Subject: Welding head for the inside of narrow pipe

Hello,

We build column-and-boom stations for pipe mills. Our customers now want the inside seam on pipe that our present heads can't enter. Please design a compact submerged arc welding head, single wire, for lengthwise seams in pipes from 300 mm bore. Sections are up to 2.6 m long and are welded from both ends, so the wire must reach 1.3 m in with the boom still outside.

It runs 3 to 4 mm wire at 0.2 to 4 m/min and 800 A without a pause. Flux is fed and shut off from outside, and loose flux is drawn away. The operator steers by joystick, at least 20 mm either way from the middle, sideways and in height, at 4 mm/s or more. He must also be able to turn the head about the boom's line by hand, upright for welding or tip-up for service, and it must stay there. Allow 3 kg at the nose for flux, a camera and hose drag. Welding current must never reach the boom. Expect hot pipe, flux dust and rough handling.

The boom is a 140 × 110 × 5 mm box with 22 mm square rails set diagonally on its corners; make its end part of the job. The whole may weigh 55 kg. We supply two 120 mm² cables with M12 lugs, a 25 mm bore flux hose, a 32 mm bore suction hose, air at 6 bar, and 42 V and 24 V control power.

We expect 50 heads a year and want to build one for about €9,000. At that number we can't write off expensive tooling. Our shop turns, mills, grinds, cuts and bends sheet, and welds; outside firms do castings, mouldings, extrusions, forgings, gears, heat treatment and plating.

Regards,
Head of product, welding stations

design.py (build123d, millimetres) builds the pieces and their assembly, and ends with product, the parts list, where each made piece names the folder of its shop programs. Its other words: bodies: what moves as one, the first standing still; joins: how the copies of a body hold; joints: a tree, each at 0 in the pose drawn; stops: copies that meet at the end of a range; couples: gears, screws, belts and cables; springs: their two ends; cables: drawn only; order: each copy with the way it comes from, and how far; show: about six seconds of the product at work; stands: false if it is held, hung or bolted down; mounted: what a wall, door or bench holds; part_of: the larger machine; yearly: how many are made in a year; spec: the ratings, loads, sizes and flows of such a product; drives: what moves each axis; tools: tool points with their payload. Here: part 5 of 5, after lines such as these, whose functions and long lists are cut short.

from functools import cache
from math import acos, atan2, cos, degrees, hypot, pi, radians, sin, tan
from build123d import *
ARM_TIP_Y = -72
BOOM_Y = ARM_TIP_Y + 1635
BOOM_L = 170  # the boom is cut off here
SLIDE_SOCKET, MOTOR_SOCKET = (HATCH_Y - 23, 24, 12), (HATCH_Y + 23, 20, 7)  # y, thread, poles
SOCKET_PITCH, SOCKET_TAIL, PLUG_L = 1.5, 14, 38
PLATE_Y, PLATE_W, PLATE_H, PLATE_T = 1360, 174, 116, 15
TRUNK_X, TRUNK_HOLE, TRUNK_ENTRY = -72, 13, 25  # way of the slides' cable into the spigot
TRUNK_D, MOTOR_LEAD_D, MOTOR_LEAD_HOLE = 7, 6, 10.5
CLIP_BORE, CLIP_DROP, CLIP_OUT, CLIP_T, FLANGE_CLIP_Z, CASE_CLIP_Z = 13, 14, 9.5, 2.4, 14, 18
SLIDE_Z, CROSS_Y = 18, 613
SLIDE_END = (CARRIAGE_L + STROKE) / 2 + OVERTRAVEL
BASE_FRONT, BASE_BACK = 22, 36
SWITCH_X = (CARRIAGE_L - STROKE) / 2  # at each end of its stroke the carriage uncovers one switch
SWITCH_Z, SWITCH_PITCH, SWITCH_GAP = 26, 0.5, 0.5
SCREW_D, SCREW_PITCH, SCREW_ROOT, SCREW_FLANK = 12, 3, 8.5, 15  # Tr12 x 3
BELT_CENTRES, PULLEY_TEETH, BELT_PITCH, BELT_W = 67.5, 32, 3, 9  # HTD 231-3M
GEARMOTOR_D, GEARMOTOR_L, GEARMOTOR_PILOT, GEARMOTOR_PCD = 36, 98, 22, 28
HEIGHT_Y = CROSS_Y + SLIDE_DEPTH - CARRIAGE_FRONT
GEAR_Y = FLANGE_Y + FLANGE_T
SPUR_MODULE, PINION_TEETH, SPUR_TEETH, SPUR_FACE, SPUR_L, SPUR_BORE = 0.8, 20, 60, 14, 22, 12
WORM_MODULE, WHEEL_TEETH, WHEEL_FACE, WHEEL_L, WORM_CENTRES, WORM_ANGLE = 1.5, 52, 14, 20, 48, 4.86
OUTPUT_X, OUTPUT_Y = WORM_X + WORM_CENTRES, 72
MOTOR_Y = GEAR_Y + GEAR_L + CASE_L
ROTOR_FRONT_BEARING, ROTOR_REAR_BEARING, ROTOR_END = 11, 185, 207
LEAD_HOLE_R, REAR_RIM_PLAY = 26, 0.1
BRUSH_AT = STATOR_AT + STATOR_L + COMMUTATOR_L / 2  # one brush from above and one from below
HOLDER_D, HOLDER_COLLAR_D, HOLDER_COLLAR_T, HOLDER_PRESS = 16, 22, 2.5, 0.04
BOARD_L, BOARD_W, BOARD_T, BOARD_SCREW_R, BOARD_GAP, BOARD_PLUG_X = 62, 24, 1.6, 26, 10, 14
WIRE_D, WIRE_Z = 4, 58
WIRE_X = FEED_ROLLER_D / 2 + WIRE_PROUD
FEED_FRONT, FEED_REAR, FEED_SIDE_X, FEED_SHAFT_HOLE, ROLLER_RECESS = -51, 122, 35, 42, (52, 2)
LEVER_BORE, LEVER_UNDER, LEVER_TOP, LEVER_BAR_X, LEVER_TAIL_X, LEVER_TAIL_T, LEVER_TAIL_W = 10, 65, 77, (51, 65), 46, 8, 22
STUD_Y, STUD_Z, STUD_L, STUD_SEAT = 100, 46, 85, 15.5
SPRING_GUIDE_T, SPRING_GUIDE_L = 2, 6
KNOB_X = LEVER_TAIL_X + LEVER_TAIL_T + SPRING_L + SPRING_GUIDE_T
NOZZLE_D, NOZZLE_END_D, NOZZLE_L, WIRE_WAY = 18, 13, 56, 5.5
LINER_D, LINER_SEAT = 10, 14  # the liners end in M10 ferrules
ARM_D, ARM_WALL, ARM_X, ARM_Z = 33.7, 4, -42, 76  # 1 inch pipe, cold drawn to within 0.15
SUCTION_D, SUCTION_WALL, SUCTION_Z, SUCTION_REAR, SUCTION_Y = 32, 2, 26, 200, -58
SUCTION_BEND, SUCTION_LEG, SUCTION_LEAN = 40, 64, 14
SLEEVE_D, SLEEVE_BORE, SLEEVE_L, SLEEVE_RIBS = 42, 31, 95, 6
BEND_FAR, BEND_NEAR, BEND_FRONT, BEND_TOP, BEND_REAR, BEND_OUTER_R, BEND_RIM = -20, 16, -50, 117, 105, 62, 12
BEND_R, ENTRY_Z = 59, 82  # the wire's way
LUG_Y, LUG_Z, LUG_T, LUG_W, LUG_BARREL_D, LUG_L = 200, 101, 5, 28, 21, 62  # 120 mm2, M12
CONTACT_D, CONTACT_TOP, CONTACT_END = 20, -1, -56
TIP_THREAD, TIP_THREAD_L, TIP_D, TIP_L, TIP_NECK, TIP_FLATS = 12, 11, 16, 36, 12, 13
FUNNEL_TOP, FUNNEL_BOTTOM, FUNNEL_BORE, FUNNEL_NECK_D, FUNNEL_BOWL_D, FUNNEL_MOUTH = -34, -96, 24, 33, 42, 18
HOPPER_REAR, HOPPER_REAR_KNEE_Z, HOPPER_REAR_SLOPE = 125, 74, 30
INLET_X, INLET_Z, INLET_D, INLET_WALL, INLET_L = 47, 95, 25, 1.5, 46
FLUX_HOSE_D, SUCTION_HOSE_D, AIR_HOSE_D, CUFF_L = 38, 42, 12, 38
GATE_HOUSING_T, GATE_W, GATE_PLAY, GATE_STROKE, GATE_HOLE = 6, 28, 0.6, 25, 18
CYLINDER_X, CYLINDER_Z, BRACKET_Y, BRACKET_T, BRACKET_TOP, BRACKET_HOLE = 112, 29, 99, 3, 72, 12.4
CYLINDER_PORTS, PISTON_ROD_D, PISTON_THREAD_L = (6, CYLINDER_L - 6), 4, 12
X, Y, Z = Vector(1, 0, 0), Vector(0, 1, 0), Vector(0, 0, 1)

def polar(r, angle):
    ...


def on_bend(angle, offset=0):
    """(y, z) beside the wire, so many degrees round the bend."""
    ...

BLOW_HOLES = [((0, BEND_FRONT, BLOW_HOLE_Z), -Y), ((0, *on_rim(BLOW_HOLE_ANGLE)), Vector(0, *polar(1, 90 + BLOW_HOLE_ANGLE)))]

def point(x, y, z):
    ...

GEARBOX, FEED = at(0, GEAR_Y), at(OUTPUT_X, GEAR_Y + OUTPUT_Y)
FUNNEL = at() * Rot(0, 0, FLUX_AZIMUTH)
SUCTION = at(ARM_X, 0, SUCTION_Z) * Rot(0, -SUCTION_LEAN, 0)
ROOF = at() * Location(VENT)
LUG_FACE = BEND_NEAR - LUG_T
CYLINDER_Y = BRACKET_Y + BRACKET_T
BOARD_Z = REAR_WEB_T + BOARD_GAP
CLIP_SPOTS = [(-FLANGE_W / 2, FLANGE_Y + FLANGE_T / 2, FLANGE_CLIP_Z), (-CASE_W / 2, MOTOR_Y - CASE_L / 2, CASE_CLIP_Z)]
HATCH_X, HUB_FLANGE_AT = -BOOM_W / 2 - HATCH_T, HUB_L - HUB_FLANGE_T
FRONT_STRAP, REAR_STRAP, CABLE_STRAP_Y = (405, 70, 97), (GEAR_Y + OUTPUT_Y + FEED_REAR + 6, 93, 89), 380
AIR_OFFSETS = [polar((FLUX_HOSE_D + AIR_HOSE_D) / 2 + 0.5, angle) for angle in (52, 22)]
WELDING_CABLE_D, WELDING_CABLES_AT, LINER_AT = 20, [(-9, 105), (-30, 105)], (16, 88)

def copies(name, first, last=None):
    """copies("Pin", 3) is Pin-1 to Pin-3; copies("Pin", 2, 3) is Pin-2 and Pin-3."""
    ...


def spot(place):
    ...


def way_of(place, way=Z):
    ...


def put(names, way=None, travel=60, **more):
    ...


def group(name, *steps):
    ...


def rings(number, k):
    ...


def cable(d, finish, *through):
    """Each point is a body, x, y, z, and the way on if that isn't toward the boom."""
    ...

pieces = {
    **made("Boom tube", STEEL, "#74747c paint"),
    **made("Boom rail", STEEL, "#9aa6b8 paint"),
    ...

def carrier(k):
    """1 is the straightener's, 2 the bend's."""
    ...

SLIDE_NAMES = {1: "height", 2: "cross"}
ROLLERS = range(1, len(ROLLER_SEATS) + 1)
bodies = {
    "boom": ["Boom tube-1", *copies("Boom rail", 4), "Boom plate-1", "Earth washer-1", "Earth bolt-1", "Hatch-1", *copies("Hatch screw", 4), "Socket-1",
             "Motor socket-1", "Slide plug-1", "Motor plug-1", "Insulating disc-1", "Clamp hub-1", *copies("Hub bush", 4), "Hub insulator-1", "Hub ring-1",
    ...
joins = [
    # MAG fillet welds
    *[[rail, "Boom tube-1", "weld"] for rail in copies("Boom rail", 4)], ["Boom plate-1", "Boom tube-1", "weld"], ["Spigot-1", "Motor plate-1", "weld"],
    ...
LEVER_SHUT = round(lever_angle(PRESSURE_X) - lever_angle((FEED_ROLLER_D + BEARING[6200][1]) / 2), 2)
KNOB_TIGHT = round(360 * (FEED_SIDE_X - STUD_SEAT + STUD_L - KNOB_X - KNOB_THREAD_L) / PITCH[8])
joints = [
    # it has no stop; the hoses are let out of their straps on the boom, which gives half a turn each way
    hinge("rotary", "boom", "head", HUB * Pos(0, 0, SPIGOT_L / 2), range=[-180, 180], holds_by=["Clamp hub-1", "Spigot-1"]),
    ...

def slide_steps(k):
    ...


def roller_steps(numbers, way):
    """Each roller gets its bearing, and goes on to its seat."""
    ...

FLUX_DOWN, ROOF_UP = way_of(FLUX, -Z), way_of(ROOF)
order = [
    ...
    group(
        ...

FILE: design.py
        put("@motor plate", Y), put(copies("Tie rod", 4), Y, 400), put(copies("Tie nut", 4), Y, 160),
        # wire feed
        put("Feed insulator-1", Z, 80), put(copies("Feed dowel", 2), Z, 30), put("Feed body-1", Z, 80), put(copies("Feed bush", 4), Z, 40), put(copies("Feed washer", 4), Z, 30),
        put(copies("Feed screw", 4), Z, 50), put("Roller hub-1", Z, 70), put("Feed roller-1", Z, 70), put("Roller cap-1", Z, 50), put("Knob-1", Z, 30),
        *[put(copy, Z, 40) for copy in carrier(1)], *roller_steps(ROLLERS[:3], Z), put(copies("Roller pin", 3), Z),
        group("straightener screw", put("Straightener screw-1"), put("Lock nut-1", -X, 30)),
        put("@straightener screw", X, 30), put("Wire nozzle-1", -Y, 40), put("Wire nozzle-2", Y, 40), put(copies("Nozzle screw", 2), Z, 20),
        group("lever", put("Pressure lever-1"), put(rings(6200, 1), -Z, 40), put("Pressure shim-1", -Z, 40), put("Pressure pin-1", -Z, 40)),
        put("@lever", path=[[0, 0, 12], [20, 0, 0], [0, 0, 70]]), put("Lever pivot-1", Z), put("Spring stud-1", X, 50), put("Pressure spring-1", X, 60),
        put("Spring guide-1", X, 40), put("Knob-2", X, 30),
        # slides
        put("Slide flange-1", -Y), put(copies("Flange screw", 4), -Y), *slide_steps(1), *slide_steps(2),
        put(copies("Lead clip", 2), -X, 20), put(copies("Clip screw", 2), -X, 20),
        # arm and nose
        group("arm", put("Arm plate-1"), put("Arm tube-1", -Y, 30), put("Gusset-1", -Z, 30), put(copies("Dowel", 9, 10), Y, 20)),
        put("@arm", -Y, 30), put(copies("Arm washer", 4), -Y, 30), put(copies("Arm bolt", 4), -Y),
        group("bend", put("Bend body-1"), *[put(copy, X, 50) for copy in carrier(2)], *roller_steps(ROLLERS[3:], X),
              put(copies("Roller pin", 4, ROLLERS[-1]), X, 40), put("Wire cover-1", X, 30), put(copies("Wire cover screw", 3), X, 30),
              put(copies("Bend set screw", 2), -Y, 30), put(copies("Lock nut", 2, 3), -Y, 30),
              *[put(f"Blanking screw-{k + 1}", way, 20) for k, (_, way) in enumerate(BLOW_HOLES)], put("Wire nozzle-3", Y, 40), put("Entry screw-1", Z, 40),
              put("Contact block-1", -Z, 20), put(copies("Block screw", 2), -Z, 30), put("Contact tube-1", -Z, 30), put("Contact tip-1", -Z, 20),
              put("Current lead-1", X, 30), put(copies("Bar screw", 3), X, 20), put("Contact strip-1", X, 20),
              put(copies("Contact washer", 3), X, 20), put([*copies("Contact clamp screw", 2), "Strip screw-1"], X)),
        *[step for k, travel in ((2, 250), (1, 140)) for step in (
            group(f"clamp {k}", put(f"Arm clamp-{k}"), put([f"Arm bush-{k}", f"Suction bush-{k}"], -Y, 40)), put(f"@clamp {k}", -Y, travel))],
        group("suction", put("Suction tube-1"), put("Suction sleeve-1", way_of(SUCTION, -Z), 80)),
        put("@suction", -Y, 290), put("Suction hose end-1", Y, 50), put("Suction clip-1", Y, 40), put("@bend", X), put(copies("Clamp washer", 4), -X, 20),
        put(copies("Front clamp bolt", 2), -X, 70),
        group("hopper", put("Hopper floor-1"), put("Hopper side-1", Z, 30),
              group("skin", put("Hopper skin-1"), put(copies("Vent nut", 4), way_of(ROOF, -Z), 10)), put("@skin", X, 90), put("Hopper front-1", -Y, 40),
              put("Hopper rear-1", Y, 50), put("Hopper inlet-1", Y, 20), put("Hanger-1", -X, 30), put("Cylinder bracket-1", X, 30),
              put("Vent screen-1", ROOF_UP, 20), put("Vent frame-1", ROOF_UP, 20), put(copies("Vent screw", 4), ROOF_UP, 20), put("Flux hose end-1", Y),
              put("Flux clip-1", Y), put(["Cylinder-1", "Piston rod-1"], Y, 70), put("Cylinder nut-1", -Y), put("Rod nut-1", -Y, 30), put("Gate-1", -Y, 90),
              put("Rod nut-2", -Y, 20)),
        put("@hopper", Y, 200), put(copies("Clamp nut", 2), Y, 90), put(copies("Rear clamp bolt", 2), -X, 70),
        group("funnel", put("Gate housing-1"), put("Outlet pipe-1", FLUX_DOWN, 20), put("Flux tube-1", FLUX_DOWN, 30), put("Tube clip-1", FLUX_DOWN, 70),
              put("Flux funnel-1", FLUX_DOWN, 30), put("Funnel sleeve-1", Z, 30)),
        put("@funnel", -Z, 140), put(copies("Gate screw", 3), -Z, 30), put("Gate bolt-1", -Z, 11),
        put("Funnel screw-1", way_of(FUNNEL, -Y), 30), put("Cable lug-1", Z, 40),
        put("Cable lug-2", Z, 40), put(copies("Lug washer", 2), Z, 40), put("Lug nut-1", Z, 40), put("Lug bolt-1", X, 50),
        put(["Front strap-1", "Cable strap-1", "Rear strap-1"], in_place="tied"),
    ),
    put("@head", -Y, 120), put("Keeper screw-1", -X, 30), put(copies("Hub clamp screw", 3), -X, 50),
    # the head's leads are drawn out through the hand hole and plugged on
    group("hatch", put("Hatch-1"), put(["Socket-1", "Motor socket-1"], -X, 30), put(["Slide plug-1", "Motor plug-1"], X, 20)),
    put("@hatch", -X, 70), put(copies("Hatch screw", 4), -X, 20),
]

BOOM_END = BOOM_Y + BOOM_L
FEED_Y, LINER_X = GEAR_Y + OUTPUT_Y, OUTPUT_X + WIRE_X
BOX_Y = PLATE_Y - 38
PLUG_X = HATCH_X + SOCKET_TAIL + PLUG_L
LEAD_X, LEAD_Z = polar(LEAD_HOLE_R, -45)
LEAD_END = ("head", LEAD_X, MOTOR_Y + ROTOR_REAR_BEARING - 6, LEAD_Z)
MOTOR_TAIL = SLIDE_END - GEARMOTOR_L
SWITCH_TAIL = BASE_BACK + 9
(FRONT_Y, FRONT_X, FRONT_Z), (REAR_Y, REAR_X, REAR_Z) = FRONT_STRAP, REAR_STRAP
FLUX_HOSE_WAY = [("arm", FRONT_X, FRONT_Y, FRONT_Z), ("head", 88, 860, 89), ("head", REAR_X, REAR_Y, REAR_Z)]


def clipped(u, w, plug_x, plug_z):
    """The way of a slide's lead: through both clips, u and w off their middle, to its plug on the junction box."""
    return [*[("head", x - CLIP_OUT + u, y, z - CLIP_DROP + w) for x, y, z in CLIP_SPOTS], ("head", TRUNK_X + plug_x, BOX_Y, plug_z)]


# Supplies, all from boxes outside the head; each is fused there, and their stop button cuts every one and shuts the gate.
#   Welding, 800 A at 44 V, from the power source: two 120 mm2 cables, 420 A each at full duty, to the lugs on the current lead, which also give the arc voltage.
#   Feed motor, 42 V DC, 5 A, 10 A peak, from the process controller's driver: 2 of the motor socket's 7 poles, 2 x 1.5 mm2 through the spigot to the brush holders. The worm holds; no brake.
#   Pulse board, 24 V DC, 30 mA, from the control power, brought down to 15 V on the board: 4 more poles of the motor socket, 3 x 0.25 mm2 and screen.
#   Slide motors, 24 V DC, 1.7 A each and limited to 2.2 A, and four limit switches, 24 V, 10 mA, from the joystick box: the socket of 12 poles
#   (4 for the motors, 24 V, 0 V, 4 signals, 2 spare), one cable 12 x 0.34 mm2 through the spigot to the junction box. Neither plug fits the other's socket.
#   Gate cylinder, air at 6 bar, from the solenoid valve: two hoses.
cables = [
    cable(FLUX_HOSE_D, "#23262e rubber", ("arm", INLET_X, HOPPER_REAR + INLET_L + 2, INLET_Z), *FLUX_HOSE_WAY, ("boom", 52, BOOM_END, 94, (-0.03, 1, 0.05))),
    cable(AIR_HOSE_D, "#4a4d55 rubber", ("arm", CYLINDER_X, CYLINDER_Y + CYLINDER_PORTS[0], CYLINDER_Z + 16, Z), ("arm", 104, 215, 122, (-0.15, 1, 0.2)),
          *[(body, x + AIR_OFFSETS[0][0], y, z + AIR_OFFSETS[0][1]) for body, x, y, z in FLUX_HOSE_WAY], ("boom", 4, BOOM_END, 90, (-0.4, 1, -0.25))),
    cable(AIR_HOSE_D, "#4a4d55 rubber", ("arm", CYLINDER_X, CYLINDER_Y + CYLINDER_PORTS[1], CYLINDER_Z + 16, Z), ("arm", 106, 275, 114, (-0.12, 1, 0.15)),
          *[(body, x + AIR_OFFSETS[1][0], y, z + AIR_OFFSETS[1][1]) for body, x, y, z in FLUX_HOSE_WAY], ("boom", 10, BOOM_END, 104, (-0.5, 1, -0.1))),
    cable(SUCTION_HOSE_D, "#222a36 rubber", ("arm", ARM_X, SUCTION_REAR + 2, SUCTION_Z), ("head", -112, 760, 12), ("head", -112, 1130, 10), ("boom", -125, BOOM_END, 0)),
    *[cable(WELDING_CABLE_D, "black rubber", ("arm", LUG_FACE + side * (LUG_BARREL_D / 2 + 0.2), LUG_Y + LUG_L, LUG_Z), ("arm", x, CABLE_STRAP_Y, z),
          ("arm", x, FRONT_Y, z), ("arm", x - 32, CROSS_Y, z + 8, (-0.25, 1, 0)), ("head", x - 58, 860, 82), ("head", x - 50, 1130, 78), ("boom", x - 10, BOOM_END, 80))
      for side, (x, z) in zip((1, -1), WELDING_CABLES_AT)],
    # wire liners, and the wire where it runs bare
    cable(LINER_D, "#30343c plastic", ("head", LINER_X, FEED_Y + FEED_FRONT - NOZZLE_L + LINER_SEAT, WIRE_Z, -Y), ("head", 59, 770, 70, (0, -1, 0.15)),
          ("arm", LINER_AT[0], FRONT_Y, LINER_AT[1], -Y), ("arm", LINER_AT[0], CABLE_STRAP_Y, LINER_AT[1], -Y),
          ("arm", 0, BEND_REAR + NOZZLE_L - LINER_SEAT, ENTRY_Z, -Y)),
    cable(LINER_D, "#30343c plastic", ("head", LINER_X, FEED_Y + FEED_REAR + NOZZLE_L - LINER_SEAT, WIRE_Z), ("boom", 14, BOOM_END, 68)),
    cable(WIRE_D - 0.2, "copper", ("head", LINER_X, FEED_Y + FEED_REAR + NOZZLE_L - LINER_SEAT, WIRE_Z, -Y),
          ("head", LINER_X, FEED_Y + FEED_FRONT - NOZZLE_L + LINER_SEAT, WIRE_Z, -Y)),
    cable(WIRE_D - 0.2, "copper", ("arm", 0, BEND_REAR + NOZZLE_L - LINER_SEAT, ENTRY_Z, -Y),
          *[("arm", 0, *on_bend(angle), (0, -cos(radians(angle)), -sin(radians(angle)))) for angle in range(0, 91, 15)], ("arm", 0, 0, FUNNEL_BOTTOM, -Z)),
    # feed motor and pulse board
    cable(MOTOR_LEAD_D, "grey plastic", LEAD_END, ("head", LEAD_X, PLATE_Y - 32, LEAD_Z), ("head", 6, PLATE_Y + 10, -8), ("boom", 4, BOOM_Y - 10, -8),
          ("boom", 45, BOOM_Y + 75, -12), ("boom", PLUG_X, BOOM_Y + MOTOR_SOCKET[0], -3, -X)),
    cable(2.5, "red plastic", (*LEAD_END, -Y), ("head", HOLDER_D / 2 - 1, MOTOR_Y + BRUSH_AT, -26, -X)),
    cable(2.5, "black plastic", (*LEAD_END, -Y), ("head", 27, MOTOR_Y + BRUSH_AT + 4, 0, Z), ("head", HOLDER_D / 2 - 1, MOTOR_Y + BRUSH_AT, 26, -X)),
    cable(4, "grey plastic", ("head", BOARD_PLUG_X, MOTOR_Y + ROTOR_REAR_BEARING + BOARD_Z + BOARD_T, 0), ("head", 7, PLATE_Y + 10, 8), ("boom", 4, BOOM_Y - 10, 8),
          ("boom", 45, BOOM_Y + 75, 12), ("boom", PLUG_X, BOOM_Y + MOTOR_SOCKET[0], 3, -X)),
    # slides
    cable(TRUNK_D, "grey plastic", ("head", TRUNK_X, PLATE_Y, 0), ("head", TRUNK_X, PLATE_Y + PLATE_T - 2, 0), ("head", TRUNK_X + 27, PLATE_Y + PLATE_T + TRUNK_ENTRY, 0, X),
          ("head", -26, PLATE_Y + PLATE_T + TRUNK_ENTRY, 0, X), ("head", 1, PLATE_Y + PLATE_T + TRUNK_ENTRY + 27, 0), ("boom", -4, BOOM_Y - 25, 0),
          ("boom", 18, BOOM_Y + 35, 0), ("boom", PLUG_X, BOOM_Y + SLIDE_SOCKET[0], 0, -X)),
    cable(5, "grey plastic", ("head", 0, HEIGHT_Y + BELT_CENTRES, SLIDE_Z + MOTOR_TAIL, -Z), ("head", -24, HEIGHT_Y + BELT_CENTRES, -47, -X), *clipped(0, -2.6, -6, -22)),
    cable(5, "grey plastic", ("lift", MOTOR_TAIL, CROSS_Y + BELT_CENTRES, SLIDE_Z, -X), ("lift", -70, CROSS_Y + BELT_CENTRES + 30, SLIDE_Z), *clipped(0, 2.6, -6, 0)),
    *[cable(3, "grey plastic", ("head", -SWITCH_Z, HEIGHT_Y + SWITCH_TAIL, SLIDE_Z + side * SWITCH_X), ("head", -SWITCH_Z, HEIGHT_Y + 60 + 3 * side, -4, -Z),
            ("head", -48, HEIGHT_Y + 70 + 4 * side, -28, (-1, 0.4, 0)), *clipped(4.3, 1.7 * side, 6, 11 * side - 11)) for side in (-1, 1)],
    *[cable(3, "grey plastic", ("lift", side * SWITCH_X, CROSS_Y + SWITCH_TAIL, SLIDE_Z + SWITCH_Z), ("lift", -24, CROSS_Y + 60 + 3 * side, SLIDE_Z + SWITCH_Z, -X),
            ("lift", 3 * side - 66, CROSS_Y + 100, SLIDE_Z + SWITCH_Z), *clipped(-4.3, 1.7 * side, 6 * side, 22)) for side in (-1, 1)],
]

product = {
    "name": "Compact submerged arc welding head",
    "yearly": 50,
    "pieces": pieces,
    "bodies": bodies,
    "joins": joins,
    "joints": joints,
    "stops": [
        {"joint": "pressure lever", "at": LEVER_SHUT, "between": ["Outer ring 6200-1", "Feed roller-1"]},
        {"joint": "pressure knob", "at": KNOB_TIGHT, "between": ["Knob-2", "Spring stud-1"]},
        {"joint": "flux gate", "at": 0, "between": ["Gate-1", "Gate housing-1"]},
    ],
    "couples": [
        {"follows": "worm", "drive": "wire feed", "ratio": -WHEEL_TEETH, "between": ["Worm-1", "Worm wheel-1"]},
        {"follows": "rotor", "drive": "worm", "ratio": -SPUR_TEETH / PINION_TEETH, "between": ["Rotor shaft-1", "Spur gear-1"]},
        *[{"follows": f"{name} screw", "drive": name, "ratio": -360 / SCREW_PITCH, "between": [f"Lead screw-{k}", f"Lead nut-{k}"]} for k, name in SLIDE_NAMES.items()],
        *[{"follows": f"{name} motor", "drive": f"{name} screw", "between": [f"Pulley-{2 * k}", f"Pulley-{2 * k - 1}"], "belt": f"Belt-{k}"}
          for k, name in SLIDE_NAMES.items()],
    ],
    "springs": [{"copy": "Pressure spring-1", "from": ["lever", spot(FEED * Pos(LEVER_TAIL_X + LEVER_TAIL_T, STUD_Y, STUD_Z))],
                 "to": ["pressure knob", spot(FEED * Pos(KNOB_X - SPRING_GUIDE_T, STUD_Y, STUD_Z))]}],
    "drives": [
        # 1.8 N m through the belt and a Tr12 x 3 screw at 32 % gives 1150 N, and 105 rpm 5.2 mm/s; weight and friction ask 600 N; the screw locks itself
        *[{"joint": name, "by": [f"Gearmotor-{k}", f"Gearmotor shaft-{k}"], "rated": 1100, "peak": 1400, "speed": 5.2} for k, name in SLIDE_NAMES.items()],
        # 0.36 N m through 156:1 at 45 % gives 25 N m; 25.6 rpm on the 49 mm roller gives 4 m/min;
        # a pinch of 1600 to 2100 N in the 45 degree vee grips wire of 4 with 630 to 830 N, and wire of 3 on its own roller with 540 to 730; the bend drags 310 and 120, and 450 and 170 as a new end is led in
        {"joint": "wire feed", "by": ["Stator-1", "Armature-1"], "rated": 24, "peak": 45, "speed": 154},
        {"joint": "flux gate", "by": ["Cylinder-1", "Piston rod-1"], "rated": 35, "peak": 45, "speed": 100},
    ],
    "tools": [{"on": "Contact tip-1", "at": point(0, 0, CONTACT_END - TIP_L), "payload_kg": 3}],
    "cables": cables,
    "order": order,
    "show": [
        {"move": {"rotary": 20, "height": 25, "cross": -25}, "seconds": 1.2},
        {"move": {"rotary": 0, "cross": 10}, "seconds": 1.2},
        {"move": {"height": -15, "cross": 0}, "seconds": 1},
        {"move": {"flux gate": GATE_STROKE}, "seconds": 0.4},
        {"move": {"wire feed": 300, "cross": 8}, "seconds": 2, "steady": True},
        {"move": {"flux gate": 0, "height": 0, "cross": 0}, "seconds": 1},
    ],
    "stands": False,
    "mounted": ["Boom tube-1"],
    "part_of": "welding column and boom",
    "spec": {
        "grams": 45000, "size": [None, BOOM_END - ARM_TIP_Y, None], "volts": 42,
        "flows": [
            {"of": "welding flux", "bar": 0, "in": point(INLET_X, HOPPER_REAR + INLET_L - 3, INLET_Z), "out": point(0, 0, FUNNEL_BOTTOM + 2),
             "open": {"flux gate": GATE_STROKE}, "shut": {"flux gate": 0}, "bore": 3},  # grains of 2 mm pass the ring round the tip
            {"of": "air", "bar": 0, "in": spot(SUCTION * Pos(0, SUCTION_Y, 3 - SUCTION_BEND - SLEEVE_L)), "out": point(ARM_X, SUCTION_REAR - 3, SUCTION_Z), "bore": 25},
        ],
    },
}
